**Kick-off: indoor delivery robot with screen**

Factories, stores and hospitals ask us for a self-driving flatbed cart that carries goods between rooms and that staff command at a touchscreen. We plan 300 a year. It is a middle-priced product: cost matters, but a robot that strands a load costs the customer more.

**Load and size**
- Carries 100 kg, and takes a 600 x 400 mm crate flat. Loading height at most 450 mm.
- At most 800 mm long and 550 mm wide overall. Turns on the spot in a 1000 mm aisle.
- Empty mass 55 kg.
- Screen centre 950 to 1200 mm above the floor.

**Driving**
- 1 m/s on dry indoor floors, with door sills of 10 mm.
- Climbs short 1:12 ramps fully laden.
- Runs 8 hours on a charge at a mean 120 W, from a 38.4 V supply.

**Safety**
- The emergency stop works without software and despite one failed contact. Laden, it stops the robot from 1 m/s within 0.5 m on the level.
- Without power, the laden robot stands on a 6 degree slope.
- Staff can free a stopped robot and push it aside.
- It sees obstacles at leg height over at least 240 degrees, and also things higher up ahead and close below the screen.

**Charging and service**
- It backs on to our existing dock: 43.2 V, 5 A, two contacts on the centre line, 173 and 197 mm above the floor. A hand-plugged charger must also work.
- Battery and drive wheels can be changed without taking the body off.

**Making**
We are an ordinary equipment maker. We and our suppliers can cut, bend, weld, machine, cast, mould, print and coat, and we buy motors, sensors and electronics from catalogues. Tooling must pay for itself at this volume.

## Design

Axes: x to the robot's left, y rearward, z up from the floor. Sizes are in mm.

**1. What the brief asks of the wheels**

I take 60 kg for the empty robot, so 160 kg laden.
- A 1:12 ramp pulls with 160 × 9.81 × 0.083 = 130 N. Rolling drag at 2% adds 31 N, which makes 161 N.
- A 6 degree slope pulls with 160 × 9.81 × 0.105 = 164 N.
- Stopping from 1 m/s in 0.5 m takes 160 × 1² / (2 × 0.5) = 160 N.

All three cases need about 160 N at the floor, so grip matters as much as torque.

**2. Driven wheels at mid-length, castors at the corners**

- Two driven wheels at y 32 steer by their difference in speed. The farthest corner of the body then sweeps a circle of about 845.
- With the driven wheels near one end, say at y 250, the front corners would sweep about 1240. That fails in the 1000 aisle.
- Four castors rated 150 kg carry the payload.
- Six rigid wheels would leave the driven pair hanging at the foot of a ramp, so that pair is sprung.
- A rocker between driven wheels and castors would put payload on the tyres and raise their grip, but it needs pivoted beams under the load. I choose springs and accept that grip does not grow with payload.

**3. Enough spring for grip, not so much that the castors float**

- Each spring has 0.96 N/mm and is pressed from 145 to 78.5, which gives 64 N. Two springs and about 43 N of wheel and carrier press each tyre down with 171 N.
- Both tyres carry 342 N, or 205 N of grip at a friction of 0.6. The empty robot keeps 589 − 342 = 247 N on its castors.
- Travel is 14 up and 18 down. At a ramp's foot the wheels drop about 10, which leaves 304 N on the tyres and 182 N of grip against the 161 N needed.
- The wheel stands 60 outboard of its guide posts. Plain bushes at a friction of 0.2 would eat 2 × 0.2 × 60/75, a third of the force. Four ball bushes per carrier run on hardened 12 posts instead. At rest on a level floor each takes at most 171 × 60 / (2 × 45) = 114 N of its 410 N.

**4. Hub motors with their own brakes**

- The ramp needs 161/2 × 0.07 = 5.6 N m a wheel. The motor gives 5 rated and 10 peak, enough for short ramps. Level running needs about 1.1 N m.
- Two geared motors inboard of the wheels would have to share the 197 between the hangers' walls, where the leads loop.
- Each motor holds a spring-applied brake of 9 N m, so 2 × 9/0.07 = 257 N without current.
- The axle lies in a saddle open below, closed by a steel cap with four M6 screws. A wheel comes out downward with the body in place.

**5. A frame, because the lidar cuts the skin in two**

- One lidar in the nose sees 270 degrees if the body behind it retreats at 45 degrees. That slot, 52 high, runs round the front and back along both sides to y −62. A load-bearing skin would be severed there.
- A welded frame of 20 x 20 x 2 steel tube therefore carries the deck, with its uprights behind the slot's wall.
- Worst case, all 981 N stand on the middle of one cross rail: 981 × 426/4 = 104 N m. At its vent hole the section modulus is about 620 mm³, so the stress is 168 MPa against a yield of 235.
- The 4.76 base plate carries castors, drive modules and battery.
- The deck is 4.76 aluminium under a 3 ABS facing. Behind the mast it leaves 613 x 462 free.

**6. The battery balances the mast**

The mast stands at y −304 to keep the deck clear. The 9 kg pack lies low across the tail at y 218 and slides out at the rear. The electronics tray lies above it at z 270, under the deck.

**7. Screen and eyes**

- The head leans back 25 degrees, with the screen's centre at 1088.
- Two depth cameras in the bumper look up by 24 degrees. One under the head looks down by 55. An ultrasonic sensor watches the way back to the dock.

**8. A stop that needs no computer**

- The stop button has two break contacts. One feeds the first drive relay, the other the second relay and the precharge relay. Each also feeds one switch of the brakes. Either contact cuts the drive and closes the brakes.
- A release button at the rear drops the first relay and has the brakes lifted while it is held.

**9. Processes for 300 a year**

- Sheet parts are laser-cut and bent, with no tools of their own. This asks for single curvature: the shell's front is rolled at R 1300 and its corners at R 25. A mould for the whole body would not pay.
- Only small parts that folding cannot form are moulded, in ABS: camera pods, mast collar, head housing and bezel. One slide cores both button holes.
- The wheel carriers are milled from 6061, both guide bores in one set-up. The post seats in hanger and bridge are reamed.
- Screw holes that must line up across weldments are drilled in jigs after welding.
- Bought: motors, castors, driver, computer, battery, sensors, screen, buttons, bushes and fasteners.

**10. Cables**

- Motor leads leave the hollow axles, loop below the base plate and rise through grommets to a tie bracket.
- Lidar and bumper camera cables stay below the scan and rise behind the slot's wall. Screen cables run inside the mast.
- The battery lead runs along a tray rail in a braided sleeve. The rear cover has its own plug and a loop of cable, so it can stand on the floor while connected.

**Order of assembly**

1. Weld and coat frame, shell, deck and mast; set the rivet nuts.
2. Bolt on the castors, then the drive modules from below. Nut each bridge to its posts before screwing it down. Clamp in the motors.
3. Fit motor driver, battery tray and the loaded electronics tray.
4. Set the collar, lower the mast through it until its dowels enter the frame's mast plate, bolt it from below and build up the head.
5. Fit lights and cameras to the shell, slide it on from the front and raise the lidar into it.
6. Slide in the battery, strap it down, plug in and close the rear cover.
7. Lay in the deck and lock it with four side screws.

For service, the rear cover comes off first and the battery is unplugged. With its four side screws out, the deck is then pushed up from below, which frees the strap's screws and the motors' plugs.

**Check against the brief**

- Payload 100 kg: met; frame 168 MPa, and about 63 kg on a castor rated 150 when only two diagonal ones bear.
- Crate 600 x 400: met, on 613 x 462. Loading height: met, 387.
- Overall size: met, about 726 long from the head to a trailing castor, and 506 wide with the castors swung sideways. Aisle: met, about 845.
- Empty mass 55 kg: missed; the pieces add up to an estimated 60. Question to the buyer: may it weigh more, with ballast and a larger pack? Each 10 kg more takes 10 of the 21 N of grip to spare at a ramp's foot, so the springs must then press harder.
- Screen height: met, 1088.
- Speed: met; 137 rpm on a 140 wheel is 1 m/s.
- Sills of 10: to be tested on the move, at an estimated 0.4 m/s or more. Missed from rest: laden, a 3 sill already asks about 220 N of 205 N grip. Stopped at a sill, it must therefore back off by 300, watched by the rear sensor, and take a run-up: the rated 5 N m a wheel leave 143 − 31 = 112 N, which gives 0.4 m/s within 160 × 0.4² / (2 × 112) = 0.11 m. Stopped with the sill between its wheels, it lacks the 300 and may stay stuck; this is to be tested too. To start there it needs larger castors and driven wheels, more load on the tyres and more torque, all still to be sized.
- Ramp 1:12: met for short, dry ramps. It needs a friction of 161/304 = 0.53 at the foot.
- Running time: missed with an aged pack. A new one gives 38.4 × 25/120 = 8.0 h, with no reserve; to be tested. An aged one keeps about 80%, or 6.4 h, so the pack must start with 25/0.8 = 31.3 Ah or more, in a larger bay whose size is to be worked out.
- Stop within 0.5 m: to be tested. At a friction of 0.6 the tyres pass 205 N, which gives 0.39 m plus the brakes' closing time; at 0.7 they would pass 239 N. Down a 1:12 ramp it is 80/(205 − 130) = 1.07 m. The controller must therefore slow it to 0.5 m/s before each down ramp marked on its map, and hold it to that on the way down: 20/75 = 0.27 m plus the closing time.
- Stop without software, despite one failed contact: met by the circuit.
- Standing on 6 degrees: met on dry floors; 257 N of brake and 205 N of grip against 164 N.
- Pushing aside: met while switched on with the controller running, against about 31 N of drag; missed when switched off or flat, or when the controller has failed. It then stays braked and must be skidded with about 240 N. A small reserve battery and a circuit past the controller must let the release button lift the brakes then too; size, place and circuit are to be worked out.
- Sight: met, 270 degrees and three cameras.
- Dock and hand charger: met; strips at 173 and 197, and a round inlet.
- Battery and wheel changes: met, from the rear and from below, once the deck is lifted off to reach strap screws and plugs.
- Cost: not costed; parts and labour must be priced. Tooling: not shown to pay for itself; the four moulds must be priced against printing or casting the same parts at 300 robots a year.

Trade-offs, open until the changes named are made:
- Empty, with the castors trailing rearward, two of them lift at an estimated push on the screen of 52 N forward or 37 N sideways. A lower screen, wider-set castors and ballast low at mid-length must stop a leaning person from toppling it; sizes are to be worked out and tested.
- When both tyres skid at a friction of 0.7, 56 N m hold the tail down against 52. The ballast must widen this margin.
- Half the laden robot on one wheel would load a bush with about 520 N, over its 410 N rating. This happens only beyond the 14 of upward travel. The bushes' centres must stand at least 785 × 60 / (2 × 410) = 57.4 apart, not 45, in a taller carrier.
- The bumper has no contact switch. A safety-rated scanner must replace the lidar and act on drive and brakes as the stop button does; it is dearer and may need a taller slot.

Not yet in the model that follows:
- Holding up its release: stability, starting at sills, bush spacing, scanner, brake reserve and its circuit, control at sills and ramps, larger pack, agreed mass, costing.

design.py (build123d, millimetres) builds the pieces and their assembly, and ends with product, the parts list, where each made piece names the folder of its shop programs. Its other words: bodies: what moves as one, the first standing still; joins: how the copies of a body hold; joints: a tree, each at 0 in the pose drawn; stops: copies that meet at the end of a range; rolls: how it runs on the floor; springs: their two ends; order: each copy with the way it comes from, and how far; show: about six seconds of the product at work; along: threaded on before the wire is fixed; carries: the load of its use; yearly: how many are made in a year; spec: the ratings, loads, sizes and flows of such a product; drives: what moves each axis; tools: tool points with their payload; harnesses: wires and cables with their ends, holds and runs, cut to length. Part 1 of 3:

FILE: design.py
"""Flatbed delivery robot: two sprung hub motors, four castors, a welded frame in a sheet shell, a screen on a mast.

The front faces -y, the robot's left is +x, the floor is z = 0.
"""
from functools import cache
from math import copysign, cos, radians, sin, sqrt, tan

from build123d import *


# Stock sheet
skin_t = 1.21
sheet_t = 1.9
bracket_t = 3.42
plate_t = 4.76
cap_t = 9.53
clearance = {3: 3.4, 4: 4.5, 6: 6.6, 8: 9}  # ISO 273, medium
countersink = {6: 13.44}  # ISO 10642
clinch_hole = {3: 4.2, 4: 5.4}  # for self-clinching standoffs M3 and nuts M4
stud_d, stud_l = 3, 15  # self-clinching flush-head stud M3, in a hole of its own size
rivet_nut_d, rivet_nut_head = 6, 7  # M4
float_hole = 6.5  # M4 between two weldments, under a washer of 12
weld_nut_hole = 10.6  # DIN 929 M8

# Mouldings
draft_angle, glue_gap = 1, 0.1
slope = tan(radians(draft_angle))

# Castors: top plate 100 x 85, holes 80 x 60
castor_d, castor_w, castor_h, castor_trail = 100, 32, 128, 40
castor_plate, castor_holes, castor_plate_t = (100, 85), (80, 60), 3
castor_race, castor_race_h, castor_fork_t, castor_axle, castor_hub = 64, 10, 2.5, 8, 36
castor_x, castor_ys = 163, (-219, 272)

# Body
length, width = 704, 470
skirt_z, deck_z = 100, 384
base_z = castor_h
base_top = base_z + plate_t
boss_d, boss_l = 10, 13  # tapped weld bosses
inner_x, rear_in = width / 2 - skin_t, length / 2 - skin_t
bow_r, bow_angle = 1300, 8  # the front is bowed over this angle to each side
shell_nose, shell_lean, shell_corner = -343, 6, 25
bumper_lean, bumper_chamfer, bumper_bend = 24, 22, 15
rim_w, rim_end, rim_round, rim_gap = 24, -275, 3, 0.5  # the bumper's return flange, rounded where it leads
rim_hole, rim_holes = 5.5, [(s * x, y) for s in (1, -1) for x, y in ((70, -337), (190, -324), (222, -288))]  # for jigs
band_foot = skirt_z + bracket_t + rim_gap
rib_x = 48  # two ribs beside the lidar lead a knock into the base plate's edge
seam_y, seam_gap = 335, 0.5
side_gap, fit_gap = 1, 1.5  # frame to shell: at the sides, where the heads of rivet nuts bridge it, and elsewhere
slot_low, slot_high = base_top + boss_l + skin_t, 199
lidar_y, lidar_w, lidar_base_h, lidar_d, lidar_head_h, lidar_holes = -297, 54, 35, 52, 49, 42
slot_end = lidar_y + width / 2  # the wall runs back at 45 degrees: 270 degrees stay free
slot_nose, slot_lap = -240, 4
slot_hole_x, slot_hole_z, slot_hole_d = 171, 169, 4  # in the wall's left wing
lidar_z, lidar_opening = slot_low - lidar_base_h, (70, 60)
lidar_screws = [(x, -249) for x in (33, -33)]
lidar_way_w, lidar_way_l = 28, 24  # for its leads, in bracket and base plate
bumper_bosses = [(s * x, y) for s in (1, -1) for x, y in ((95, -250), (187, -140))]
facing_t, facing_inset, facing_corner = 3, 4, 25

# Depth cameras and their recesses in the bumper
camera_l, camera_w, camera_holes = 90, 25, 45
pod_x, pod_z, pod_yaw = 124, 133, 6
recess_w, recess_low, recess_depth = 122, 21, 6
window_l, window_h, window_t = 85, 14, 2
pod_wall, pod_lap, pod_depth, pod_camera_depth = 2.5, 8, 9.2, 10
pod_bosses = [(22, 50), (-22, 50)]

# Side lights: two chevrons and a bar
light_y, light_z, light_l, light_h = 138, 174, 350, 23
chevron_l, chevron_pitch, chevron_point = 27, 41, 8
diffuser_t, diffuser_lap = 3, 5
channel_l, channel_h, channel_holes = 390, 40, 372
board_t, board_corner = 1.6, 2
light_board = (350, 24)

# Frame of square tube
tube, tube_wall, tube_r, vent_d = 20, 2, 3, 4
rail_top = deck_z - plate_t
rail_z = rail_top - tube / 2
rail_x = inner_x - side_gap - tube / 2
rail_front, rail_rear = -295, rear_in - 2
rail_y = (rail_front + rail_rear) / 2
upright_l = rail_top - tube - base_top
upright_z = base_top + upright_l / 2
upright_x, nose_upright_x = 190, 38
nose_upright_y, front_upright_y, mid_rail_y, rear_upright_y = -220, -78, 142, rear_in - tube / 2
stub_x, stub_front = 80, -332
stub_l = nose_upright_y - tube / 2 - stub_front
tray_rail_l = rear_upright_y - front_upright_y - tube
tray_rail_y = (rear_upright_y + front_upright_y) / 2
base_w, base_front = 440, -268
rear_screw_pitch = 150

# Screws in the shell's sides; the upper four run on through the rails into grommets in the deck's lugs, and so lock the deck down
upper_screw_ys, ceiling_screw_y, tab_screw_y, lower_screw_z = (-100, 240), -194, 146, 211
shell_screws = [*[(y, rail_z) for y in upper_screw_ys], (ceiling_screw_y, lower_screw_z), (tab_screw_y, lower_screw_z)]
shell_hole = 5.5  # shell, frame and lugs are drilled in jigs after welding
tab_x, tab_w, side_tab_w = inner_x - side_gap, 24, 40
side_tab_t = 2.66  # within the grip of an M4 rivet nut
lug_w, lug_gap, lug_hole = 20, 4, 8

# Drive wheels and suspension
wheel_d, wheel_w, track, axle_y = 140, 50, 390, 32
axle_z = wheel_d / 2
axle_d, axle_flat, clamp_gap, axle_mouth = 16, 6, 0.5, 16.5
post_x, post_pitch, post_d = 135, 76, 12
post_pilot, post_pilot_play = 9, 0.02  # in reamed holes of hanger and bridge
bump, droop = 14, 18  # a sill of 13, taken on the move, lifts the wheels; at the foot of a 1:12 ramp they drop by 10
carrier_w, carrier_l, carrier_h, carrier_corner = 44, 108, 80, 10
carrier_z = axle_z - axle_flat + clamp_gap
carrier_top = carrier_z + carrier_h
cap_holes, cap_l, cap_thread = 28, 48, 14
bush_od, bush_l = 21, 30  # linear ball bush LM12UU
bush_shoulder, bush_lead_in, post_way = 3, 26, 14
washer_od, washer_t, washer_seat_d, washer_seat_h = 24, 2.5, 24.2, 2  # ISO 7089 M12, under each spring
spacer_od, spacer_wall, spacer_l = 20, 2, carrier_h - bush_shoulder - 2 * bush_l - washer_seat_h
ring_d, ring_h, buffer_d, buffer_h, buffer_stud = 24, 10, 25, 15, 18
pillar_h, pillar_stud, pillar_thread = 50, 10, 12  # under the buffer
foot_top = carrier_z - droop - ring_h
bridge_z = carrier_top + pillar_h + buffer_h + bump
spring_z = carrier_top - washer_seat_h + washer_t
# 0.96 N/mm, 64 N as fitted: each tyre presses with 171 N, and the empty robot keeps 250 N on its castors, 195 N at full bump.
# Its tail is held down by 56 N m, against 52 N m when both tyres skid.
spring_wire, spring_od, spring_coils, spring_free = 1.8, 19, 22, 145
spring_l = bridge_z - spring_z
hanger_l, hanger_wall, hanger_in, hanger_out = 160, -33, -73, 20  # across, from the posts
hanger_screws = [(-61, y) for y in range(-60, 61, 24)]
bridge_w, bridge_span, bridge_foot = 50, 128, 32
bridge_screws = [(x, y) for x in (14, -14) for y in (87, -87)]
well_x, well_l = 108, 124
arch_in, arch_out, arch_play = 163, 216, 6  # the play is what the buffer may yield

# Battery and electronics
battery_size, battery_y, battery_play = (300, 170, 105), 218, 1  # across the tail, where it balances the mast
battery_tray_x, battery_tray_y = (side / 2 + battery_play + skin_t for side in battery_size[:2])
pad_t, foam_t, foam_squeeze = 10, 6, 2  # the pad lifts the pack over the rear castors' bolts
battery_z = base_top + skin_t + pad_t
battery_socket_x, battery_socket_h, battery_handle_x = 115, 80, -50
battery_screws = [(x, y) for x in (80, -80) for y in (60, -60)]
nut_way = 22
nut_ways = [(a * (castor_x - castor_holes[0] / 2), castor_ys[1] + b * castor_holes[1] / 2 - battery_y) for a in (1, -1) for b in (1, -1)]
strap_w, strap_tongue, strap_pad_w = 40, 30, 36
strap_h = battery_z + battery_size[2] + foam_t - foam_squeeze - base_top
strap_screws = [(x, battery_size[1] / 2 + 21) for x in (11, -11)]  # behind the pack, open to a driver from above
motor_grommets, grommet_hole = [(40, -24), (-40, -24)], 32
motor_tie_y, motor_tie_h, tie_mount_w, tie_mount_h = -2, 42, 13, 4
driver_size, driver_y, driver_holes = (150, 90, 31), -133, (162, 60)
tray_z, tray_size, tray_y, tray_lip = 270, (400, 312), 94, 10
tray_lip_l = 310  # the lips end short of the battery lead, which runs along the rail
tray_top = tray_z + sheet_t
tray_screw_ys = (-45, 233)
tray_grommet, tray_grommet_hole = (-160, 100), 25
tray_ties = {"can": (-100, -48), "sensors": (-52, -35), "mast": (2, -35), "rear": (130, 225)}
cover_plug_at = (130, 268)
computer_size, computer_at, computer_holes = (150, 110, 45), (-50, 175), (164, 80)
computer_ports = {"serial": -55, "lidar": -24, "right camera": -2, "left camera": 18, "chin camera": 40, "head": 62}
computer_port_h, unit_flange_t = 16, 2
power_board, power_at = (110, 170), (115, 40)
control_board, control_at = (70, 90), (-125, 15)
board_margin, standoff_l = 5, 8
board_z = tray_z + standoff_l

# Rear cover
charge_z, charge_window, charge_t, charge_screw_x = 185, (140, 52), 4, 80
strip_l, strip_w, strip_t, strip_pitch, strip_holes = 120, 13, 3.04, 24, 90
switch_at, switch_hole = (130, 315), 20
inlet_at, inlet_thread = (90, 315), 16  # GX16 socket
release_at = (52, 315)  # held down, this button cuts the drives and has the brakes lifted, so that the robot can be pushed
sensor_at, sensor_thread, sensor_l = (0, 268), 18, 30  # it watches the way while the robot backs to its dock

# Mast
mast_w, mast_d, mast_y = 154, 46, -304
chin_out, chin_angle, chin_z = 36, 35, 1003
chin_window, chin_window_t = (104, 36), 1.5
collar_h, collar_wall, collar_play = 54, 2.5, 0.7
flange_w, flange_front, flange_rear, flange_t = 228, -334, -266, 3.2
foot_t, foot_holes, foot_way, mast_grommet_hole = 12.7, (116, 20), 30, 25
dowel_d, dowel_l, dowel_out, dowel_pitch, dowel_press, dowel_hole = 6, 16, 6, 76, 0.02, 6.4
seat_t, notch_play = 6.35, 0.6

# Head: x across, y up the screen, z out of it
head_centre, head_tilt = (0, -333.5, 1088), 25
head_w, head_low, head_high, head_d, head_corner, head_edge = 206, -75, 85, 46, 18, 2.5
head_wall, bezel_t = 3, 5
glass, screen_module = (192, 108, 1.5), (165, 100, 5.5)
button_x, button_depth = 48, 24
head_floor = head_wall - head_d
pillars, pillar_top = [(x, y) for x in (88, -88) for y in (-60, 70)], -11
head_screws = [(x, y) for x in (66, -66) for y in (-42, -8)]
head_way, head_way_at = (38, 46), (-39, -37)
interface_size, interface_at, head_boss_h = (90, 68), (48, 3), 9.5
speaker_w, speaker_holes, speaker_at = 40, 33, (0, 58.5)
chin_bracket_z, chin_screws = -19, [(12, -53), (-12, -53)]
pilot_d = 2.3  # for thread-forming screws 2.9
stop_thread, stop_head, stop_rise, stop_travel = 16, 30, 27, 4
call_thread, call_travel = 22, 3

UP = (Align.CENTER, Align.CENTER, Align.MIN)
DOWN = (Align.CENTER, Align.CENTER, Align.MAX)
SIDES = (1, -1)

# Frames that several pieces share
head_at = Pos(head_centre) * Rot(90 - head_tilt, 0, 0)
mast_at = Pos(0, mast_y, deck_z)
head_on_mast = mast_at.inverse() * head_at
chin_drop = chin_out * tan(radians(chin_angle))
chin_on_mast = Pos(0, -(mast_d + chin_out) / 2, chin_z - chin_drop / 2 - deck_z) * Rot(180 - chin_angle, 0, 0)
chin_camera_at = mast_at * chin_on_mast * Pos(0, 0, -sheet_t - 1)
pod_y = -length / 2 + (pod_z - band_foot) * tan(radians(bumper_lean)) + (bow_r - sqrt(bow_r**2 - pod_x**2)) / cos(radians(bumper_lean))
pods_at = [Pos(s * pod_x, pod_y, pod_z) * Rot(0, 0, s * pod_yaw) for s in SIDES]
pod_face = Rot(90 - bumper_lean, 0, 0)
pod_cameras_at = [at * pod_face * Pos(0, 0, -pod_camera_depth) * Rot(0, 0, turn) for at, turn in zip(pods_at, (0, 180))]
drives_at = [Pos(s * post_x, axle_y, 0) * Rot(0, 0, 90 - s * 90) for s in SIDES]
motors_at = [at * Pos(track / 2 - post_x, 0, axle_z) * Rot(0, 90, 0) for at in drives_at]
castors_at = [Pos(s * castor_x, y, base_z) for y in castor_ys for s in SIDES]
lights_at = [Plane((s * inner_x, light_y, light_z), (0, s, 0), (s, 0, 0)).location for s in SIDES]
rear_face = Plane((0, length / 2, 0), (-1, 0, 0), (0, 1, 0)).location
charge_at = rear_face * Pos(0, charge_z)
switch_place = rear_face * Pos(-switch_at[0], switch_at[1])
inlet_place = rear_face * Pos(-inlet_at[0], inlet_at[1], -skin_t)
release_place = rear_face * Pos(-release_at[0], release_at[1])
sensor_place = rear_face * Pos(-sensor_at[0], sensor_at[1])
stop_on_head, call_on_head = (Pos(s * button_x, head_high - (button_depth - bezel_t) * slope, -button_depth) * Rot(-90 - draft_angle, 0, 0) for s in (-1, 1))
interface_place = head_at * Pos(*interface_at, head_floor + head_boss_h)
speaker_place = head_at * Pos(*speaker_at, head_floor + head_boss_h)
aerial_place = head_at * Pos(head_w / 2 - head_wall - 13 * slope, 5, -13 - bezel_t) * Rot(0, draft_angle - 90, 0)
tie_mounts = {  # on which piece, where, and along which way the cable runs
    name: (on, Plane(at, along, out).location) for name, on, at, along, out in (
        *[(hand, "Tie bracket-1", (x, motor_tie_y, base_top + motor_tie_h), (0, 0, 1), (0, -1, 0)) for hand, (x, _) in zip(("left", "right"), motor_grommets)],
        ("nose", "Base plate-1", (0, nose_upright_y - 5, base_top), (0, 1, 0), (0, 0, 1)),
        ("rail", "Cross rail-1", (0, nose_upright_y, rail_top - tube), (0, 1, 0), (0, 0, -1)),
        ("cover", "Rear cover-1", (88, rear_in, 240), (0, 0, -1), (0, -1, 0)))}
tie_mounts["head"] = ("Head housing-1", head_at * Pos(-48, -6, head_floor) * Rot(0, 0, -90))
battery_ties = (("battery rear", "Tray rail-1", 195, tray_z - tube / 2), ("battery middle", "Tray rail-1", 60, tray_z - tube / 2),
                ("battery front", "Upright-3", front_upright_y, 245))
tie_mounts |= {name: (on, Plane((upright_x - tube / 2, y, z), (0, -1, 0), (-1, 0, 0)).location) for name, on, y, z in battery_ties}
tie_mounts["loop"] = ("Rear cover-1", Plane((40, rear_in, 288), (1, 0, 0), (0, -1, 0)).location)


def grid(x_pitch, y_pitch):
    return [(a * x_pitch / 2, b * y_pitch / 2) for a in SIDES for b in SIDES]


def board_holes(size):
    """A hole at each corner, and a third pair on a long board."""
    across, along = (side - 2 * board_margin for side in size)
    return grid(across, along) + [(s * across / 2, 0) for s in SIDES if along > 150]


def bent_section(points, t, radius=None):
    """Section of a bent sheet. The points run along one face, and the metal lies to their left."""
    radius = radius or t
    near = [Vector(p) for p in points]
    lefts = [Vector(0, 0, 1).cross((b - a).normalized()) for a, b in zip(near, near[1:])]
    mitres = [lefts[0], *[(a + b) / (1 + a.dot(b)) for a, b in zip(lefts, lefts[1:])], lefts[-1]]
    far = [p + m * t for p, m in zip(near, mitres)]
    with BuildSketch() as section:
        Polygon(*near, *far[::-1], align=None)
        for k in range(1, len(near) - 1):
            outer, inner = (near[k], far[k]) if lefts[k - 1].cross(lefts[k]).Z > 0 else (far[k], near[k])
            fillet(section.vertices().sort_by_distance(inner)[0], radius)
            fillet(section.vertices().sort_by_distance(outer)[0], radius + t)
    return section.sketch


def turned(*points):
    """A solid of revolution about z through (radius, z) points."""
    with BuildPart() as solid:
        with BuildSketch(Plane.XZ):
            Polygon(*points, align=None)
        revolve(axis=Axis.Z)
    return solid.part


def tapered(sketch, root, tip):
    """A sketch at height root, drawn out to height tip and narrowing by the mould's draft."""
    with BuildPart() as block:
        extrude(Pos(0, 0, root) * sketch, amount=tip - root, dir=(0, 0, 1))
        draft(block.faces().filter_by(lambda f: abs(f.normal_at().Z) < 0.5), Plane.XY.offset(root), copysign(draft_angle, tip - root))
    return block.part


def tapered_pin(d, root, tip):
    """A round boss or core that is d across at its tip."""
    return turned((0, root), (d / 2 + abs(tip - root) * slope, root), (d / 2, tip), (0, tip))


def rounded_rectangle(across, along, corner):
    with BuildSketch() as outline:
        RectangleRounded(across, along, corner)
    return outline.sketch


# ---------------------------------------------------------------- skin

def bowed_section(inset=0, chamfered=False):
    """The body's outline, square to its leaning front: a bow, two short flats, two corners and the sides."""
    a, r, half = radians(bow_angle), bow_r - inset, width / 2 - inset
    x, y = r * sin(a), bow_r - r * cos(a)
    corner_y = y + (half - x) * tan(a)
    with BuildSketch() as section:
        with BuildLine():
            ThreePointArc((-x, y), (0, inset), (x, y))
            Polyline((x, y), (half, corner_y), (half, 2 * length), (-half, 2 * length), (-half, corner_y), (-x, y))
        make_face()
        corners = section.vertices().group_by(Axis.Y)[1]
        if chamfered:
            chamfer(corners, bumper_chamfer)
            fillet(section.vertices().filter_by_position(Axis.Y, y + 1, length), bumper_bend)
        else:
            fillet(corners, shell_corner - inset)
    return section.sketch


@cache
def body_skin(low, high, back, inset=0):
    """The upper body, whose front is drawn in toward its bottom."""
    section = bowed_section(inset)
    with BuildPart() as skin:
        with BuildSketch(Pos(0, shell_nose, deck_z) * Rot(shell_lean, 0, 0)):
            add(section)
        extrude(amount=length, both=True)
        with Locations((0, back, low)):
            Box(2 * width, 2 * length, high - low, align=(Align.CENTER, Align.MAX, Align.MIN), mode=Mode.INTERSECT)
    return skin.part


@cache
def bumper_skin(high=slot_low - skin_t):
    """The bumper below its top sheet, sloping back."""
    section = bowed_section(chamfered=True)
    with BuildPart() as skin:
        with BuildSketch(Pos(0, -length / 2, band_foot) * Rot(-bumper_lean, 0, 0)):
            add(section)
        extrude(amount=length, both=True)
        with Locations((0, slot_end, skirt_z)):
            Box(2 * width, length, high - skirt_z, align=(Align.CENTER, Align.MAX, Align.MIN), mode=Mode.INTERSECT)
    return skin.part


def wrap(skin):
    """Front and sides of a skin."""
    return Shell([f for f in skin.faces() if abs(f.normal_at().Z) < 0.9 and f.normal_at().Y < 0.9])


def plan(skin):
    """The top of a skin, laid on z = 0."""
    top = skin.faces().filter_by(Plane.XY).sort_by(Axis.Z)[-1]
    return Pos(0, 0, -top.center().Z) * top


def behind_slot(lap):
    """Corners of what lies behind the slot's wall by more than lap."""
    tip, nose = lidar_y + lap * sqrt(2), slot_nose + lap
    return [(tip - nose, nose), (nose - tip, nose), (width, tip + width), (-width, tip + width)]


# ---------------------------------------------------------------- shell

def make_body_shell():
    outside = wrap(body_skin(skirt_z, deck_z, seam_y))
    tip = light_y - light_l / 2
    with BuildPart() as shell:
        add(Solid.thicken(outside, -skin_t))
        with Locations((0, slot_end, slot_high)):  # lidar slot and room for the bumper
            Box(2 * width, length, deck_z, align=(Align.CENTER, Align.MAX, Align.MAX), mode=Mode.SUBTRACT)
        with BuildSketch(Plane.YZ):
            for k, run in enumerate((chevron_l, chevron_l, light_l - 2 * chevron_pitch - chevron_point)):
                with Locations((tip + k * chevron_pitch, light_z)):
                    Polygon((0, 0), (chevron_point, -light_h / 2), (chevron_point + run, -light_h / 2), (run, 0),
                            (chevron_point + run, light_h / 2), (chevron_point, light_h / 2), align=None)
            with Locations(*shell_screws):
                Circle(shell_hole / 2)
        extrude(amount=width, both=True, mode=Mode.SUBTRACT)
    return shell.part


def make_bumper_band():
    rim_room = Pos(0, rim_end + rim_gap, band_foot) * Box(2 * width, length, skirt_z, align=(Align.CENTER, Align.MAX, Align.MAX))
    outside = Shell((wrap(bumper_skin()) - rim_room).faces())
    with BuildPart() as band:
        add(Solid.thicken(outside, -skin_t))
        with Locations(*[at * pod_face * Pos(0, -recess_low) for at in pods_at]):
            Box(recess_w, 4 * recess_low, 4 * recess_depth, align=(Align.CENTER, Align.MIN, Align.CENTER), mode=Mode.SUBTRACT)
    return band.part


def make_bumper_top():
    outline = plan(bumper_skin())
    with BuildPart() as top:
        with BuildSketch():
            add(outline)
            Polygon(*behind_slot(slot_lap), align=None, mode=Mode.SUBTRACT)
            with Locations((0, lidar_y)):
                RectangleRounded(*lidar_opening, 2, mode=Mode.SUBTRACT)
        extrude(amount=skin_t)
    return top.part


def rim_outline():
    """A strip inside the foot of the bumper's band, across the front and round both corners."""
    foot = plan(bumper_skin(band_foot))
    with BuildSketch() as outline:
        add(foot)
        with BuildLine():
            nose, side, corner = rim_w - length / 2, width / 2 - rim_w, width / 2 - 2 * rim_w
            bow_y = nose + (bow_r - sqrt(bow_r**2 - corner**2)) / cos(radians(bumper_lean))
            ThreePointArc((-corner, bow_y), (0, nose), (corner, bow_y))
            Polyline((corner, bow_y), (side, bow_y + rim_w), (side, 0), (-side, 0), (-side, bow_y + rim_w), (-corner, bow_y))
        make_face(mode=Mode.SUBTRACT)
        with Locations((0, rim_end)):
            Rectangle(2 * width, length, align=(Align.CENTER, Align.MIN), mode=Mode.SUBTRACT)
        with Locations(*rim_holes):
            Circle(rim_hole / 2, mode=Mode.SUBTRACT)
    return outline.sketch


def leading_edges(face):
    """Those edges of the flange's underside that follow the band."""
    foot = plan(bumper_skin(band_foot)).outer_wire()
    return face.edges().filter_by(lambda edge: foot.distance_to(edge @ 0.5) < 0.01)


def make_bumper_flange():
    outline = rim_outline()
    with BuildPart() as flange:
        extrude(outline, amount=bracket_t)
        fillet(leading_edges(flange.faces().filter_by(Plane.XY).sort_by(Axis.Z)[0]), rim_round)
    return flange.part


def make_bumper_rib():
    lean, heel = radians(bumper_lean), base_front - rim_gap
    low, high = skirt_z + bracket_t, slot_low - skin_t
    nose = (bow_r - sqrt((bow_r - skin_t - glue_gap)**2 - (rib_x + sheet_t / 2)**2)) / cos(lean) - length / 2
    toe, brow = (nose + (z - band_foot) * tan(lean) for z in (low, high))
    with BuildPart() as rib:
        with BuildSketch(Plane.YZ) as side:
            Polygon((toe, low), (rim_w - length / 2, low), (heel, base_z - plate_t), (heel, high), (brow, high), align=None)
            chamfer(side.vertices().sort_by(Axis.X)[:2], 3)  # clear of the band's seams
        extrude(amount=sheet_t / 2, both=True)
    return rib.part


def make_slot_wall():
    nose_x, end_x = slot_nose - lidar_y, width / 2 - skin_t / 2
    section = bent_section([(-end_x, end_x), (-nose_x, nose_x), (nose_x, nose_x), (end_x, end_x)], skin_t, 2)
    with BuildPart() as wall:
        extrude(section, amount=slot_high - slot_low - fit_gap, dir=(0, 0, 1))
        with Locations(Plane((slot_hole_x, slot_hole_x, slot_hole_z - slot_low), z_dir=(1, -1, 0))):
            Hole(slot_hole_d / 2, 2 * skin_t)
    return wall.part


def make_weld_boss():
    with BuildPart() as boss:
        Cylinder(boss_d / 2, boss_l, align=UP)
        chamfer(boss.edges().sort_by(Axis.Z)[-1], 0.5)
        Hole(4 / 2)  # M4
    return boss.part


def make_rear_cover():
    leg = seam_y + seam_gap - length / 2
    section = bent_section([(width / 2, leg), (width / 2, 0), (-width / 2, 0), (-width / 2, leg)], skin_t)
    with BuildPart() as cover:
        extrude(section, amount=deck_z - skirt_z, dir=(0, 0, 1))
        with BuildSketch(Plane.XZ.shift_origin((0, 0, -skirt_z))):  # openings
            with Locations((0, upright_z)):
                with GridLocations(2 * upright_x, rear_screw_pitch, 2, 2):
                    Circle(float_hole / 2)
            with Locations((0, charge_z)):
                RectangleRounded(*charge_window, 6)
                with GridLocations(2 * charge_screw_x, 0, 2, 1):
                    Circle(clearance[4] / 2)
            with Locations(switch_at):
                Circle(switch_hole / 2 + 0.1)
            with Locations(inlet_at):
                Circle(inlet_thread / 2 + 0.3)
            with Locations(release_at):
                Circle(call_thread / 2 + 0.3)
            with Locations(sensor_at):
                Circle(sensor_thread / 2 + 0.3)
            with Locations((computer_at[0], switch_at[1])):  # vents behind the computer
                with GridLocations(12, 0, 14, 1):
                    SlotOverall(50, 4, rotation=90)
        extrude(amount=2 * skin_t, both=True, mode=Mode.SUBTRACT)
    return cover.part


def make_deck_plate():
    outline = plan(body_skin(slot_high, rail_top, rear_in - fit_gap, skin_t + fit_gap))
    with BuildPart() as deck:
        with BuildSketch() as blank:
            add(outline)
            fillet(blank.vertices().group_by(Axis.Y)[-1], 3)
            with Locations((0, flange_rear + seam_gap)):  # notch for the mast
                Rectangle(flange_w + 2 * seam_gap, length, align=(Align.CENTER, Align.MAX), mode=Mode.SUBTRACT)
        extrude(amount=plate_t)
    return deck.part


def make_deck_lug():
    section = bent_section([(0, -tube / 2), (0, tube / 2), (-tube, tube / 2)], sheet_t)
    with BuildPart() as lug:
        extrude(Plane.XZ * section, amount=lug_w / 2, both=True)
        with Locations(Plane.YZ):
            Hole(lug_hole / 2)
    return lug.part


def make_deck_facing():
    outline = plan(body_skin(slot_high, deck_z, length / 2 - facing_inset, facing_inset))
    with BuildPart() as facing:
        with BuildSketch() as blank:
            add(outline)
            fillet(blank.vertices().group_by(Axis.Y)[-1], facing_corner)
            with Locations((0, flange_rear + seam_gap)):
                Rectangle(flange_w + 2 * seam_gap, length, align=(Align.CENTER, Align.MAX), mode=Mode.SUBTRACT)
        extrude(amount=facing_t)
    return facing.part


def pod_front():
    """The room before a pod's face: its recess, and the bumper's band and top, to which it is bonded."""
    with BuildPart() as front:
        Box(width, width, width)
        with Locations(Pos(0, 0, -bow_r) * Rot(90, 0, 0)):
            Cylinder(bow_r - skin_t - glue_gap, width, mode=Mode.SUBTRACT)
        for depth, bevel in ((1, 0), (recess_depth, 3)):
            with BuildSketch(Plane.XY.offset(-depth)):
                with Locations((0, bevel - recess_low)):
                    Rectangle(recess_w - 2 * bevel, 3 * recess_low, align=(Align.CENTER, Align.MIN))
        loft()
        with BuildSketch(Plane.XY.offset(-recess_depth)):  # seat of the window
            SlotOverall(window_l + 0.5, window_h + 0.5)
        extrude(amount=-window_t)
        with Locations(pod_face.inverse() * Pos(0, 0, slot_low - skin_t - glue_gap - pod_z)):
            Box(width, width, width, align=UP)
    return front.part


def make_camera_pod():
    front = pod_front()
    with BuildPart() as pod:
        with Locations((0, -recess_low - pod_lap)):  # flange behind the band
            Box(recess_w + 2 * pod_lap, 4 * recess_low, pod_depth, align=(Align.CENTER, Align.MIN, Align.MAX))
        with Locations(Pos(0, 0, -bow_r) * Rot(90, 0, 0)):
            Cylinder(bow_r - skin_t - glue_gap - pod_wall, width, mode=Mode.SUBTRACT)
        for depth, grown in ((2, 2.3), (pod_depth, -2)):  # dish
            with BuildSketch(Plane.XY.offset(-depth)):
                with Locations((0, -grown - recess_low)):
                    Rectangle(recess_w + 2 * grown, 3 * recess_low, align=(Align.CENTER, Align.MIN))
        loft()
        add(front, mode=Mode.SUBTRACT)
        with BuildSketch():
            SlotOverall(window_l - 4, window_h - 4)
        extrude(amount=-pod_depth, mode=Mode.SUBTRACT)
    return pod.part


def camera_bracket(seat, level, screws, thread, overhang):
    """A bent strip from a camera's back to two screws; its face on the camera's side lies at that level."""
    low, high = ((seat * Pos(0, y)).position for y in (-7, camera_w / 2))
    knee = low + (high - low) * ((level - low.Z) / (high.Z - low.Z))
    section = bent_section([(screws[0][1] + overhang, level), (knee.Y, level), (low.Y, low.Z)], skin_t)
    with BuildPart() as bracket:
        extrude(Plane.YZ * section, amount=camera_holes / 2 + 6, both=True)
        with Locations(*[seat * Pos(s * camera_holes / 2, 0) for s in SIDES]):
            Hole(clearance[3] / 2, 2 * skin_t)
        with Locations(*[(x, y, level) for x, y in screws]):
            Hole(clearance[thread] / 2, 2 * skin_t)
    return bracket.part


def make_pod_bracket():
    return camera_bracket(pod_face * Pos(0, 0, -pod_camera_depth - camera_w), base_top - pod_z, pod_bosses, 4, 7)


def make_bumper_window():
    with BuildPart() as window:
        with BuildSketch():
            SlotOverall(window_l, window_h)
        extrude(amount=window_t)
    return window.part


def make_light_diffuser():
    with BuildPart() as diffuser:
        with BuildSketch():
            RectangleRounded(light_l + 2 * diffuser_lap, light_h + 2 * diffuser_lap, 3)
        extrude(amount=diffuser_t)
    return diffuser.part


def make_light_channel():
    half, leg = channel_h / 2, boss_l - 0.5
    section = bent_section([(-half, leg), (-half, -skin_t), (half, -skin_t), (half, leg)], skin_t)
    with BuildPart() as channel:
        extrude(Plane.YZ * section, amount=channel_l / 2, both=True)
        with BuildSketch():
            RectangleRounded(18, 16, 2)  # for the light board's socket
            with GridLocations(channel_holes, 0, 2, 1):
                Circle(clearance[4] / 2)
        extrude(amount=-skin_t, mode=Mode.SUBTRACT)
    return channel.part


def make_charge_block():
    with BuildPart() as block:
        with BuildSketch():
            RectangleRounded(2 * charge_screw_x + 20, charge_window[1] + 12, 6)
        extrude(amount=charge_t)
        with GridLocations(strip_holes, strip_pitch, 2, 2):
            Hole(clearance[3] / 2)
        with GridLocations(2 * charge_screw_x, 0, 2, 1):
            Hole(clearance[4] / 2)
    return block.part


def make_charge_strip():
    """Its studs are clinched in, so that the charging current needs no pressure through the plastic block."""
    with BuildPart() as strip:
        with BuildSketch():
            SlotOverall(strip_l, strip_w)
        extrude(amount=strip_t)
        with GridLocations(strip_holes, 0, 2, 1):
            Hole(stud_d / 2)
    return strip.part


# ---------------------------------------------------------------- frame

base_threads = [*[tuple((at * Pos(p)).position)[:2] for at in drives_at for p in hanger_screws + bridge_screws], *lidar_screws,
                *[(x, battery_y + y) for x, y in battery_screws + strap_screws],
                *[(x, driver_y + y) for x, y in grid(*driver_holes)]]


def make_base_plate():
    with BuildPart() as plate:
        with BuildSketch() as blank:
            with Locations((0, base_front)):
                Rectangle(base_w, rear_in - base_front, align=(Align.CENTER, Align.MIN))
            with Locations(*[(s * (well_x + base_w / 2), axle_y) for s in SIDES]):  # wheel wells
                Rectangle(base_w, well_l, mode=Mode.SUBTRACT)
            with Locations((0, base_front)):  # the lidar's leads rise through this notch
                Rectangle(lidar_way_w, 2 * lidar_way_l, mode=Mode.SUBTRACT)
            fillet(blank.vertices(), 8)
        extrude(amount=plate_t)
        with Locations(*[(s * castor_x, y) for s in SIDES for y in castor_ys]):
            with GridLocations(*castor_holes, 2, 2):
                Hole(weld_nut_hole / 2)
        with Locations(*motor_grommets):
            Hole(grommet_hole / 2)
        with Locations(*bumper_bosses):
            Hole(float_hole / 2)
        with Locations(*base_threads):
            Hole(4 / 2)  # M4
    return plate.part


def frame_tube(run, nuts=(), screws=()):
    """Square tube along y, with the y of each rivet nut in its top, and of each in its side whose screw runs right through; a tube without any gets a vent."""
    with BuildPart() as bar:
        with BuildSketch(Plane.XZ):
            RectangleRounded(tube, tube, tube_r)
            RectangleRounded(tube - 2 * tube_wall, tube - 2 * tube_wall, tube_r - tube_wall, mode=Mode.SUBTRACT)
        extrude(amount=run / 2, both=True)
        for y in nuts:
            with Locations((0, y, tube / 2)):
                CounterSinkHole(rivet_nut_d / 2, rivet_nut_head / 2, depth=tube / 2, counter_sink_angle=90)
        for y in screws:
            with Locations(Pos(0, y) * Rot(0, 90, 0)):
                Hole(rivet_nut_d / 2)
        if not (nuts or screws):
            Cylinder(vent_d / 2, tube, align=DOWN, mode=Mode.SUBTRACT)
    return bar.part


rear_upright_nuts = [s * rear_screw_pitch / 2 for s in SIDES]
side_rail_screws = [y - rail_y for y in upper_screw_ys]
tray_rail_nuts = [y - tray_rail_y for y in tray_screw_ys]


def make_upright():
    return frame_tube(upright_l)


def make_rear_upright():
    return frame_tube(upright_l, rear_upright_nuts)


def make_side_rail():
    return frame_tube(rail_rear - rail_front, screws=side_rail_screws)


def make_cross_rail():
    return frame_tube(2 * rail_x - tube)


def make_tray_rail():
    return frame_tube(tray_rail_l, tray_rail_nuts)


def make_mast_stub():
    return frame_tube(stub_l)


def make_mast_plate():
    outline = plan(body_skin(slot_high, rail_top, flange_rear, skin_t + fit_gap))
    with BuildPart() as plate:
        with BuildSketch():
            add(Pos(0, -mast_y) * outline)
            Rectangle(flange_w, length, mode=Mode.INTERSECT)
        extrude(amount=plate_t)
        Hole(mast_grommet_hole / 2)
        with GridLocations(dowel_pitch, 0, 2, 1):
            Hole(dowel_hole / 2)
        with GridLocations(*foot_holes, 2, 2):
            Hole(clearance[8] / 2)
    return plate.part


def make_slot_ceiling():
    outline = plan(body_skin(skirt_z, slot_high, slot_end, skin_t + fit_gap))
    nose_x, nose_y, side_y = nose_upright_x + tube / 2, nose_upright_y - tube / 2, front_upright_y - tube / 2
    edge = [(nose_x, nose_y), (nose_x, nose_y + tube), (upright_x - tube, side_y), (upright_x + tube / 2, side_y), (upright_x + tube / 2, 0)]
    root, screw_z = inner_x - 8, lower_screw_z - slot_high
    tab = bent_section([(root, 0), (tab_x, 0), (tab_x, screw_z + 9)], skin_t)
    with BuildPart() as ceiling:
        with BuildSketch():
            add(outline)
            Polygon(*edge, *[(-x, y) for x, y in edge[::-1]], align=None, mode=Mode.SUBTRACT)  # it butts on four uprights
            with Locations(*[(s * inner_x, ceiling_screw_y) for s in SIDES]):  # bend reliefs
                RectangleRounded(2 * (inner_x - root), tab_w + 4, 1, mode=Mode.SUBTRACT)
        extrude(amount=skin_t)
        for turn in (0, 180):
            extrude(Pos(0, ceiling_screw_y) * Rot(0, 0, turn) * (Plane.XZ * tab), amount=tab_w / 2, both=True)
        with Locations(Pos(0, ceiling_screw_y, screw_z) * Rot(0, 90, 0)):
            Hole(rivet_nut_d / 2)
        with Locations(*[(x, mast_y + y) for x, y in grid(*foot_holes)]):  # a straight driver reaches the mast's bolts
            Hole(16 / 2)
    return ceiling.part


def make_side_tab():
    rise = tray_z - tube - lower_screw_z
    section = bent_section([(0, -10), (0, rise), (upright_x - 5 - tab_x, rise)], side_tab_t)
    with BuildPart() as tab:
        extrude(Plane.XZ * section, amount=side_tab_w / 2, both=True)
        with Locations(Plane.YZ):
            Hole(rivet_nut_d / 2)
    return tab.part


arch_h = wheel_d + bump + arch_play - base_top


def make_wheel_arch():
    """It keeps what the tyre throws off the guides and out of the body."""
    half, relief = well_l / 2 + 2, 2 * sheet_t + 1
    hood = bent_section([(-half, 0), (-half, arch_h), (half, arch_h), (half, 0)], sheet_t)
    wall = bent_section([(sheet_t, -plate_t), (sheet_t, arch_h), (2 * relief, arch_h)], sheet_t)
    with BuildPart() as arch:
        extrude(Plane.YZ.offset(relief) * hood, amount=arch_out - arch_in - relief, dir=(1, 0, 0))
        extrude(Plane.XZ * wall, amount=half - relief, both=True)
    return arch.part


def make_lidar_bracket():
    riser, rise, tail = lidar_w / 2 + 5, base_z - sheet_t - lidar_z, lidar_screws[0][1] - lidar_y + 9
    section = bent_section([(-lidar_w / 2 - 2, -sheet_t), (riser, -sheet_t), (riser, rise), (tail, rise)], sheet_t)
    with BuildPart() as bracket:
        extrude(Plane.YZ * section, amount=lidar_screws[0][0] + 12, both=True)
        with BuildSketch():  # way for the lidar's leads
            with Locations((0, riser - 8)):
                RectangleRounded(lidar_way_w, tail, 2, align=(Align.CENTER, Align.MIN))
        extrude(amount=2 * rise, both=True, mode=Mode.SUBTRACT)
        with GridLocations(lidar_holes, lidar_holes, 2, 2):
            Hole(clearance[3] / 2)
        with Locations(*[(x, y - lidar_y) for x, y in lidar_screws]):
            Hole(clearance[4] / 2)
    return bracket.part


# ---------------------------------------------------------------- suspension

def make_drive_hanger():
    rise, half, relief = base_z - foot_top, hanger_l / 2 - bracket_t, bracket_t + 2
    section = bent_section([(hanger_out, 0), (hanger_wall, 0), (hanger_wall, rise), (hanger_in, rise)], bracket_t)
    cheeks = bent_section([(hanger_out, -half), (hanger_wall, -half), (hanger_wall, half), (hanger_out, half)], bracket_t)
    with BuildPart() as hanger:
        extrude(Plane.XZ * section, amount=half - relief, both=True)
        extrude(Plane.XY.offset(relief) * cheeks, amount=skirt_z - foot_top, dir=(0, 0, 1))
        with Locations(*[(hanger_out, s * (half + bracket_t / 2), -bracket_t) for s in SIDES]):  # the cheeks run down beside the foot
            Box(hanger_out - hanger_wall - relief, bracket_t, relief + bracket_t, align=(Align.MAX, Align.CENTER, Align.MIN))
        with BuildSketch(Plane.YZ):  # the motor's lead rides in this gap, and cap and motor come out downward through it
            RectangleRounded(cap_l + 4, 2 * (axle_z + bump + 12 - foot_top), 8)
        extrude(amount=hanger_l, both=True, mode=Mode.SUBTRACT)
        with GridLocations(0, post_pitch, 1, 2):
            Hole(post_pilot / 2)  # H7
        with Locations(*hanger_screws):
            Hole(clearance[4] / 2)
    return hanger.part


def make_spring_bridge():
    half, rise = bridge_span / 2, bridge_z - base_top
    section = bent_section([(-half - bridge_foot, 0), (-half, 0), (-half, rise), (half, rise), (half, 0), (half + bridge_foot, 0)], plate_t)
    with BuildPart() as bridge:
        extrude(Plane.YZ * section, amount=bridge_w / 2, both=True)
        with GridLocations(0, post_pitch, 1, 2):
            Hole(post_pilot / 2)  # H7
        with Locations(*bridge_screws):  # it takes its place from the posts
            Hole(float_hole / 2)
    return bridge.part


def make_wheel_carrier():
    with BuildPart() as carrier:
        with BuildSketch():
            RectangleRounded(carrier_w, carrier_l, carrier_corner)
        extrude(amount=carrier_h)
        chamfer(carrier.faces().filter_by(Axis.Z).edges(), 0.5)
        with Locations(*[(0, s * post_pitch / 2, carrier_h) for s in SIDES]):
            CounterBoreHole(post_way / 2, washer_seat_d / 2, washer_seat_h)
            CounterSinkHole(bush_od / 2, bush_lead_in / 2, depth=carrier_h - bush_shoulder, counter_sink_angle=90)  # H7, down to a shoulder
        with Locations(Pos(0, 0, axle_z - carrier_z) * Rot(0, 90, 0)):
            Hole(axle_d / 2)
        Box(carrier_w, axle_mouth, axle_z - carrier_z, align=UP, mode=Mode.SUBTRACT)  # the axle goes in from below, and its flat stands proud
        with GridLocations(cap_holes, cap_holes, 2, 2):  # M6
            Cylinder(6 / 2, cap_thread, align=UP, mode=Mode.SUBTRACT)
            Cylinder(5 / 2, cap_thread + 3, align=UP, mode=Mode.SUBTRACT)
        with Locations((0, 0, carrier_h)):  # M6 for the buffer's pillar
            Cylinder(6 / 2, pillar_thread, align=DOWN, mode=Mode.SUBTRACT)
            Cylinder(5 / 2, pillar_thread + 3, align=DOWN, mode=Mode.SUBTRACT)
    return carrier.part


def make_bush_spacer():
    with BuildPart() as spacer:
        Cylinder(spacer_od / 2, spacer_l, align=UP)
        Hole(spacer_od / 2 - spacer_wall)
    return spacer.part


def make_axle_cap():
    with BuildPart() as cap:
        with BuildSketch():
            RectangleRounded(carrier_w, cap_l, 5)
        extrude(amount=cap_t)
        with Locations(*[Pos(p) * Rot(180, 0, 0) for p in grid(cap_holes, cap_holes)]):
            CounterSinkHole(clearance[6] / 2, countersink[6] / 2, counter_sink_angle=90)
    return cap.part


post_l = bridge_z - foot_top
post_ends = (23, 15)  # above and below
post_pilot_l, post_relief_d, post_relief_l, post_tip = 2.5, 6.2, 2, 1
post_flats, post_flats_l = 5, 7  # a spanner holds the post here, above its nut


def make_guide_post():
    r, pilot, shoulder = post_d / 2, (post_pilot - post_pilot_play) / 2, post_l / 2
    neck = shoulder + post_pilot_l
    upper, lower = ([(r, shoulder - 0.5), (r - 0.5, shoulder), (pilot, shoulder), (pilot, neck - 0.3), (pilot - 0.3, neck), (post_relief_d / 2, neck),
                     (post_relief_d / 2, neck + post_relief_l), (8 / 2, neck + post_relief_l), (8 / 2, shoulder + end - post_tip),
                     (8 / 2 - post_tip, shoulder + end), (0, shoulder + end)] for end in post_ends)  # M8 at both ends
    with BuildPart() as post:
        with BuildSketch(Plane.XZ):
            Polygon(*[(x, -z) for x, z in lower[::-1]], *upper, align=None)
        revolve(axis=Axis.Z)
        with Locations(*[(0, s * (post_flats + post_d) / 2, shoulder + post_ends[0]) for s in SIDES]):
            Box(post_d, post_d, post_flats_l, align=DOWN, mode=Mode.SUBTRACT)
    return post.part


def make_spring():
    with BuildPart() as spring:
        Cylinder(spring_od / 2, spring_l, align=UP)
        Hole(spring_od / 2 - spring_wire)
    return spring.part


def make_bump_ring():
    with BuildPart() as ring:
        Cylinder(ring_d / 2, ring_h, align=UP)
        Hole(post_d / 2 - 0.2)  # it grips the post
    return ring.part


# ---------------------------------------------------------------- battery bay and electronics

def tie_slots():
    """Two slots with a bridge between them, for a cable tie."""
    with BuildSketch() as slots:
        with GridLocations(10, 0, 2, 1):
            SlotOverall(9, 3, rotation=90)
    return slots.sketch


def make_battery_tray():
    x, y, rim, relief = battery_tray_x, battery_tray_y, pad_t + 15, 4
    across = bent_section([(-x, rim), (-x, 0), (x, 0), (x, rim)], skin_t)
    along = bent_section([(-y, rim), (-y, 0), (y - relief, 0)], skin_t)  # open behind, where the pack slides in
    with BuildPart() as tray:
        extrude(Plane.XZ * across, amount=y - relief, both=True)
        extrude(Plane.YZ * along, amount=x - relief, both=True)
        with BuildSketch(Plane.XZ.offset(y)):  # the front wall rises to a slot for the strap's tongue
            with Locations((0, rim / 2)):
                RectangleRounded(strap_w + 10, strap_h, 6, align=(Align.CENTER, Align.MIN))
            with Locations((0, strap_h + sheet_t)):
                Rectangle(strap_tongue + 2, 2 * sheet_t, align=(Align.CENTER, Align.MAX), mode=Mode.SUBTRACT)
        extrude(amount=-skin_t)
        with Locations(*battery_screws):
            Hole(clearance[4] / 2)
        with Locations(*nut_ways):
            Hole(nut_way / 2)
    return tray.part


def make_tie_bracket():
    """The motors' leads are tied to it, above their grommets."""
    section = bent_section([(0, motor_tie_h + 10), (0, 0), (15, 0)], sheet_t)
    with BuildPart() as bracket:
        extrude(Plane.YZ * section, amount=motor_grommets[0][0] + 10, both=True)
        fillet(bracket.edges().filter_by(Axis.Y).group_by(Axis.Z)[-1], 3)
    return bracket.part


def make_battery_pad():
    with BuildPart() as pad:
        with BuildSketch():
            RectangleRounded(battery_size[0] - 6, battery_size[1] - 6, 6)
        extrude(amount=pad_t)
        with Locations(*battery_screws):
            Hole(12 / 2)  # clears the screw heads
        with Locations(*nut_ways):
            Hole(nut_way / 2)
    return pad.part


def make_strap_pad():
    with BuildPart() as pad:
        with BuildSketch():
            RectangleRounded(strap_pad_w, strap_pad_w, 3)
        extrude(amount=foam_t)
    return pad.part


def make_battery_strap():
    """It runs over the pack: hooked in front, down the pack's rear face, and screwed at the rear opening."""
    shoulder, back = 3 - battery_tray_y, battery_size[1] / 2 + battery_play
    section = bent_section([(shoulder, strap_h), (back, strap_h), (back, 0), (strap_screws[0][1] + 9, 0)], sheet_t)
    with BuildPart() as strap:
        extrude(Plane.YZ * section, amount=strap_w / 2, both=True)
        with BuildSketch(Pos(0, shoulder, strap_h)):
            RectangleRounded(strap_tongue, 26, 6)
        extrude(amount=sheet_t)
        with Locations(*strap_screws):
            Hole(5 / 2)  # M4, with play for two bends
    return strap.part


standoff_places = [(at[0] + x, at[1] + y) for size, at in ((power_board, power_at), (control_board, control_at)) for x, y in board_holes(size)]
computer_screws = [(computer_at[0] + x, computer_at[1] + y) for x, y in grid(*computer_holes)]


def make_electronics_tray():
    half = tray_size[1] / 2
    section = bent_section([(half, -tray_lip), (half, sheet_t), (-half, sheet_t), (-half, -tray_lip)], sheet_t)
    slots = tie_slots()
    with BuildPart() as tray:
        extrude(Plane.YZ * section, amount=tray_lip_l / 2, both=True)  # the lips hang between the rails
        with BuildSketch():
            RectangleRounded(tray_size[0], tray_size[1] - 12, 4)
        extrude(amount=sheet_t)
        with BuildSketch(Pos(0, -tray_y)):
            with Locations(*[(s * upright_x, y) for s in SIDES for y in tray_screw_ys]):
                Circle(clearance[4] / 2)
            with Locations(*standoff_places):
                Circle(clinch_hole[3] / 2)
            with Locations(*computer_screws):
                Circle(clinch_hole[4] / 2)
            with Locations(tray_grommet):
                Circle(tray_grommet_hole / 2)
            with Locations(*tray_ties.values()):
                add(slots)
        extrude(amount=sheet_t, mode=Mode.SUBTRACT)
    return tray.part


def bare_board(size, holes):
    with BuildPart() as board:
        with BuildSketch():
            RectangleRounded(*size, board_corner)
        extrude(amount=board_t)
        if holes:
            with Locations(*holes):
                Hole(3.2 / 2)
    return board.part


def make_power_board():
    return bare_board(power_board, board_holes(power_board))


def make_control_board():
    return bare_board(control_board, board_holes(control_board))


def make_light_board():
    return bare_board(light_board, [])


# ---------------------------------------------------------------- mast and head

def mast_height(y, through, angle):
    """Height on the mast at y of a line through a point of the head, rising at that angle."""
    point = (head_on_mast * Pos(through)).position
    return point.Z + (y - point.Y) * tan(radians(angle))


nose_y = -mast_d / 2 - chin_out
chin_line = [(-mast_d / 2, chin_z - chin_drop - deck_z), (nose_y, chin_z - deck_z)]
head_heel = (0, head_low + (head_d - bezel_t) * slope - notch_play, -head_d)  # the head lies in a notch
notch_angle = draft_angle - head_tilt


def make_mast_channel():
    x, back = mast_w / 2, mast_d / 2
    heel = (head_on_mast * Pos(head_heel)).position
    shoulder = back - 2 * sheet_t - 2
    top = mast_height(shoulder, head_heel, 90 - head_tilt)
    section = bent_section([(x, nose_y), (x, back), (-x, back), (-x, nose_y)], sheet_t)
    with BuildPart() as channel:
        extrude(section, amount=top, dir=(0, 0, 1))
        with BuildSketch(Plane.YZ):  # the sides, with the cheeks of the chin
            Polygon((-back, 0), (back, 0), (back, top), (shoulder, top), (heel.Y, heel.Z),
                    (nose_y, mast_height(nose_y, head_heel, notch_angle)), *chin_line[::-1], align=None)
        extrude(amount=mast_w, both=True, mode=Mode.INTERSECT)
        with Locations((0, back - sheet_t / 2)):  # the back runs on up to the head
            Box(mast_w - 5 * sheet_t, sheet_t, mast_height(back - sheet_t - notch_play, head_heel, 90 - head_tilt), align=UP)
    return channel.part


def make_mast_front():
    top = mast_height(nose_y + sheet_t, head_heel, notch_angle)
    section = bent_section([(nose_y, top), *chin_line[::-1], (-mast_d / 2, 0)], sheet_t)
    with BuildPart() as front:
        extrude(Plane.YZ * section, amount=mast_w / 2 - sheet_t, both=True)
        with BuildSketch(chin_on_mast):  # the camera looks out here
            RectangleRounded(chin_window[0] - 14, chin_window[1] - 16, 4)
        extrude(amount=-sheet_t, mode=Mode.SUBTRACT)
    return front.part

def make_mast_foot():
    with BuildPart() as foot:
        with BuildSketch():
            RectangleRounded(mast_w - 2 * sheet_t, mast_d - 2 * sheet_t, 3)
        extrude(amount=foot_t)
        Hole(foot_way / 2)
        with GridLocations(dowel_pitch, 0, 2, 1):
            Hole((dowel_d - dowel_press) / 2)
        with GridLocations(*foot_holes, 2, 2):
            Hole(8 / 2)  # M8
    return foot.part


def make_head_seat():
    low, high = head_screws[0][1] - 12, head_screws[1][1] + 12
    with BuildPart() as seat:
        with BuildSketch():
            with Locations((0, low)):
                Rectangle(mast_w - 2 * sheet_t, high - low, align=(Align.CENTER, Align.MIN))
                RectangleRounded(2 * head_screws[0][0] - 16, 2 * (high - low - 16), 6, mode=Mode.SUBTRACT)  # cable way
        extrude(amount=seat_t)
        with Locations(*head_screws):
            Hole(4 / 2)  # M4
    return seat.part


def collar_sleeve(wall):
    grown = collar_play + collar_h * slope + wall
    return tapered(rounded_rectangle(mast_w + 2 * grown, mast_d + 2 * grown, grown + collar_play), 0, collar_h)


def make_mast_collar():
    sleeve, bore = collar_sleeve(collar_wall), collar_sleeve(0)
    flange = tapered(rounded_rectangle(flange_w, flange_rear - flange_front, 3), 0, flange_t)
    with BuildPart() as collar:
        with Locations((0, (flange_front + flange_rear) / 2 - mast_y)):
            add(flange)
        add(sleeve)
        fillet(collar.faces().filter_by(Axis.Z).sort_by(Axis.Z)[1].inner_wires()[0].edges(), 1)
        fillet(collar.faces().sort_by(Axis.Z)[-1].edges(), 0.8)
        add(bore, mode=Mode.SUBTRACT)
        chamfer(collar.faces().sort_by(Axis.Z)[-1].inner_wires()[0].edges(), 0.5)
    return collar.part


def make_chin_window():
    with BuildPart() as window:
        with BuildSketch():
            RectangleRounded(*chin_window, 5)
        extrude(amount=chin_window_t)
    return window.part


def head_outline(inset=0):
    with BuildSketch() as outline:
        with Locations((0, (head_low + head_high) / 2)):
            RectangleRounded(head_w - 2 * inset, head_high - head_low - 2 * inset, head_corner - inset)
    return outline.sketch


interface_screws = [(interface_at[0] + x, interface_at[1] + y) for x, y in grid(interface_size[0] - 8, interface_size[1] - 8)]
speaker_screws = [(speaker_at[0] + x, speaker_at[1] + y) for x, y in grid(speaker_holes, speaker_holes)]
camera_on_head = head_at.inverse() * chin_camera_at
# Hollow posts for the bezel's screws and the camera's bracket: places, top, diameter, well, wall over the well, bore
head_posts = [(pillars, pillar_top, 10, 6.4, head_wall, clearance[3]), (chin_screws, chin_bracket_z, 6.5, 3.5, 8, pilot_d)]
button_holes = [(-button_x, stop_thread + 0.4), (button_x, call_thread + 0.4)]


def head_hollow():
    with BuildPart() as hollow:
        add(tapered(head_outline(head_wall), -bezel_t, head_floor))
        fillet(hollow.faces().sort_by(Axis.Z)[0].edges(), 1)
    return hollow.part


def make_head_housing():
    with BuildPart() as housing:
        add(tapered(head_outline(), -bezel_t, -head_d))
        fillet(housing.faces().sort_by(Axis.Z)[0].edges(), head_edge)
        add(head_hollow(), mode=Mode.SUBTRACT)
        with Locations((0, chin_screws[0][1])):  # rib between the camera's bosses
            add(tapered(rounded_rectangle(2 * chin_screws[0][0], 1.8, 0.5), head_floor, head_floor + 9))
        for places, top, tip_d, well_d, cap, bore in head_posts:
            with Locations(*places):
                add(tapered_pin(tip_d, head_floor, top))
                add(tapered_pin(well_d, -head_d, top - cap), mode=Mode.SUBTRACT)
                Hole(bore / 2)
        with Locations((*speaker_at, head_floor)):  # duct from the speaker to its slots
            r, lean = speaker_w / 2, head_boss_h * slope
            add(turned((r - 1 - lean, 0), (r + 0.8 + lean, 0), (r + 0.8, head_boss_h), (r - 1, head_boss_h)))
        with Locations(*[(x, y, head_floor + head_boss_h) for x, y in interface_screws + speaker_screws]):
            add(tapered_pin(6, -head_boss_h, 0))
            Cone(pilot_d / 2 - 0.05, pilot_d / 2 + 0.05, head_boss_h, align=DOWN, mode=Mode.SUBTRACT)
        with BuildSketch(Plane.XY.offset(-head_d)):  # cable way into the mast
            with Locations(head_way_at):
                RectangleRounded(*head_way, 6)
            with Locations(speaker_at):  # sound slots
                with GridLocations(0, 5, 1, 5):
                    SlotOverall(24, 2.5)
            with Locations(*head_screws):
                Circle(clearance[4] / 2)
        extrude(amount=head_wall, mode=Mode.SUBTRACT)
        with Locations((0, head_low)):  # the chin camera hangs through this notch
            add(tapered(rounded_rectangle(camera_l + 5, 22, 2), -head_d, -bezel_t), mode=Mode.SUBTRACT)
        for x, d in button_holes:
            with Locations(Pos(x, head_high, -button_depth) * Rot(-90, 0, 0)):
                Hole(d / 2, 2 * head_wall)
    return housing.part


bezel_wall, lip_h, lip_play, lip_inset = 3.2, 2.5, 0.2, 4.5


def bezel_hollow():
    return tapered(head_outline(lip_inset), -bezel_t - lip_h, -bezel_wall)


def make_head_bezel():
    with BuildPart() as bezel:
        add(tapered(head_outline(), -bezel_t, 0))
        fillet(bezel.faces().sort_by(Axis.Z)[-1].edges(), head_edge)
        add(tapered(head_outline(head_wall + lip_play), -bezel_t, -bezel_t - lip_h))  # lip that locates it in the housing
        chamfer(bezel.faces().sort_by(Axis.Z)[0].edges(), 0.4)
        add(bezel_hollow(), mode=Mode.SUBTRACT)
        with BuildSketch():  # bed of the glass
            RectangleRounded(glass[0] + 0.8, glass[1] + 0.8, 6.4)
        extrude(amount=-glass[2], mode=Mode.SUBTRACT)
        with BuildSketch():
            RectangleRounded(screen_module[0] + 1, screen_module[1] + 1, 1)
        extrude(amount=-bezel_wall, mode=Mode.SUBTRACT)
        with Locations(*[(x, y, pillar_top) for x, y in pillars]):  # heat-set inserts M3
            add(tapered_pin(7.5, -pillar_top - bezel_wall, 0))
            Cylinder(4 / 2, -pillar_top - bezel_wall, align=UP, mode=Mode.SUBTRACT)
    return bezel.part


clamp_pitch, clamp_y = head_screws[1][1] - head_screws[0][1], (head_screws[1][1] + head_screws[0][1]) / 2


def make_head_clamp():
    with BuildPart() as clamp:
        with BuildSketch():  # spreads two screws' pull over the housing's floor
            RectangleRounded(15, clamp_pitch + 20, 3)
        extrude(amount=sheet_t)
        with GridLocations(0, clamp_pitch, 1, 2):
            Hole(clearance[4] / 2)
    return clamp.part


def make_chin_bracket():
    return camera_bracket(camera_on_head * Pos(0, 0, -camera_w), chin_bracket_z + skin_t, chin_screws, 3, 6)


# ---------------------------------------------------------------- bought: hub motor (z outboard, x down), inside

stator_r, magnet_r, drum_r, core_w, teeth, poles = 48, 51.5, 56, 26, 24, 20
tooth_w, coil_w = 6.5, 11
iron_in, iron_out = -22, 10  # the drum's steel ring, from the cover to the end bell
motor_bearing = (17, 35, 10)  # 6003-2RS
motor_bearing_zs = (-27, 19)
core_at = Pos(0, 0, -4)
brake_in, brake_out, brake_face, lining_t, brake_gap = 23, 46, 30, 2, 0.2
axle_end = post_x - carrier_w / 2 - track / 2


def stator_teeth():
    """A lamination of insulated electrical steel 0.5 thick; the stack is drawn as one with the axle"""
    with BuildSketch() as lamination:
        Circle(32)
        with PolarLocations(40, teeth):
            Rectangle(20, tooth_w)
        with PolarLocations(stator_r, teeth):
            Rectangle(4, 10)
        Circle(stator_r, mode=Mode.INTERSECT)
        Circle(26, mode=Mode.SUBTRACT)
    return lamination.sketch


def make_motor_stator():
    r, seat, shoulder = axle_d / 2, motor_bearing[0] / 2, axle_end + carrier_w
    inner, outer = motor_bearing_zs[0] + motor_bearing[2], motor_bearing_zs[1]
    axle = turned((4.5, axle_end), (r - 0.8, axle_end), (r, axle_end + 0.8), (r, shoulder), (10, shoulder), (10, motor_bearing_zs[0]),
                  (seat, motor_bearing_zs[0]), (seat, inner), (10, inner), (10, outer), (seat, outer), (seat, outer + 10), (0, outer + 10), (0, -4), (4.5, -4))
    core = stator_teeth()
    with BuildPart() as stator:
        add(axle)
        with Locations((axle_flat, 0, shoulder)):  # the flat that takes the torque
            Box(axle_d, axle_d, carrier_w, align=(Align.MIN, Align.CENTER, Align.MAX), mode=Mode.SUBTRACT)
        with Locations(core_at):
            Cylinder(27, 4)
        extrude(core_at * core, amount=core_w / 2, both=True)
    return stator.part


def make_motor_winding():
    core = stator_teeth()
    with BuildPart() as winding:
        with Locations(core_at):
            with PolarLocations(39, teeth):
                Box(12, coil_w, core_w + 8)
        extrude(core_at * core, amount=core_w / 2, both=True, mode=Mode.SUBTRACT)
    return winding.part


def make_motor_encoder():
    with BuildPart() as encoder:
        with Locations((0, 0, -15)):
            Cylinder(24, board_t, align=UP)
            Cylinder(12, 9, align=UP)
            with Locations((20, 0)):  # reading head
                Box(5, 6, 1.5, align=DOWN)
        Hole(10)
    return encoder.part


def make_motor_brake():
    """Coil body on the axle, and the armature plate that it holds off the lining against its springs; both as one"""
    face = brake_face - lining_t - brake_gap
    return turned((10, -2), (15, -2), (15, 11), (30, 11), (30, 14), (brake_out, 14), (brake_out, face - 3), (brake_out - 1, face - 3), (brake_out - 1, face),
                  (brake_in, face), (brake_in, 16), (10, 16))
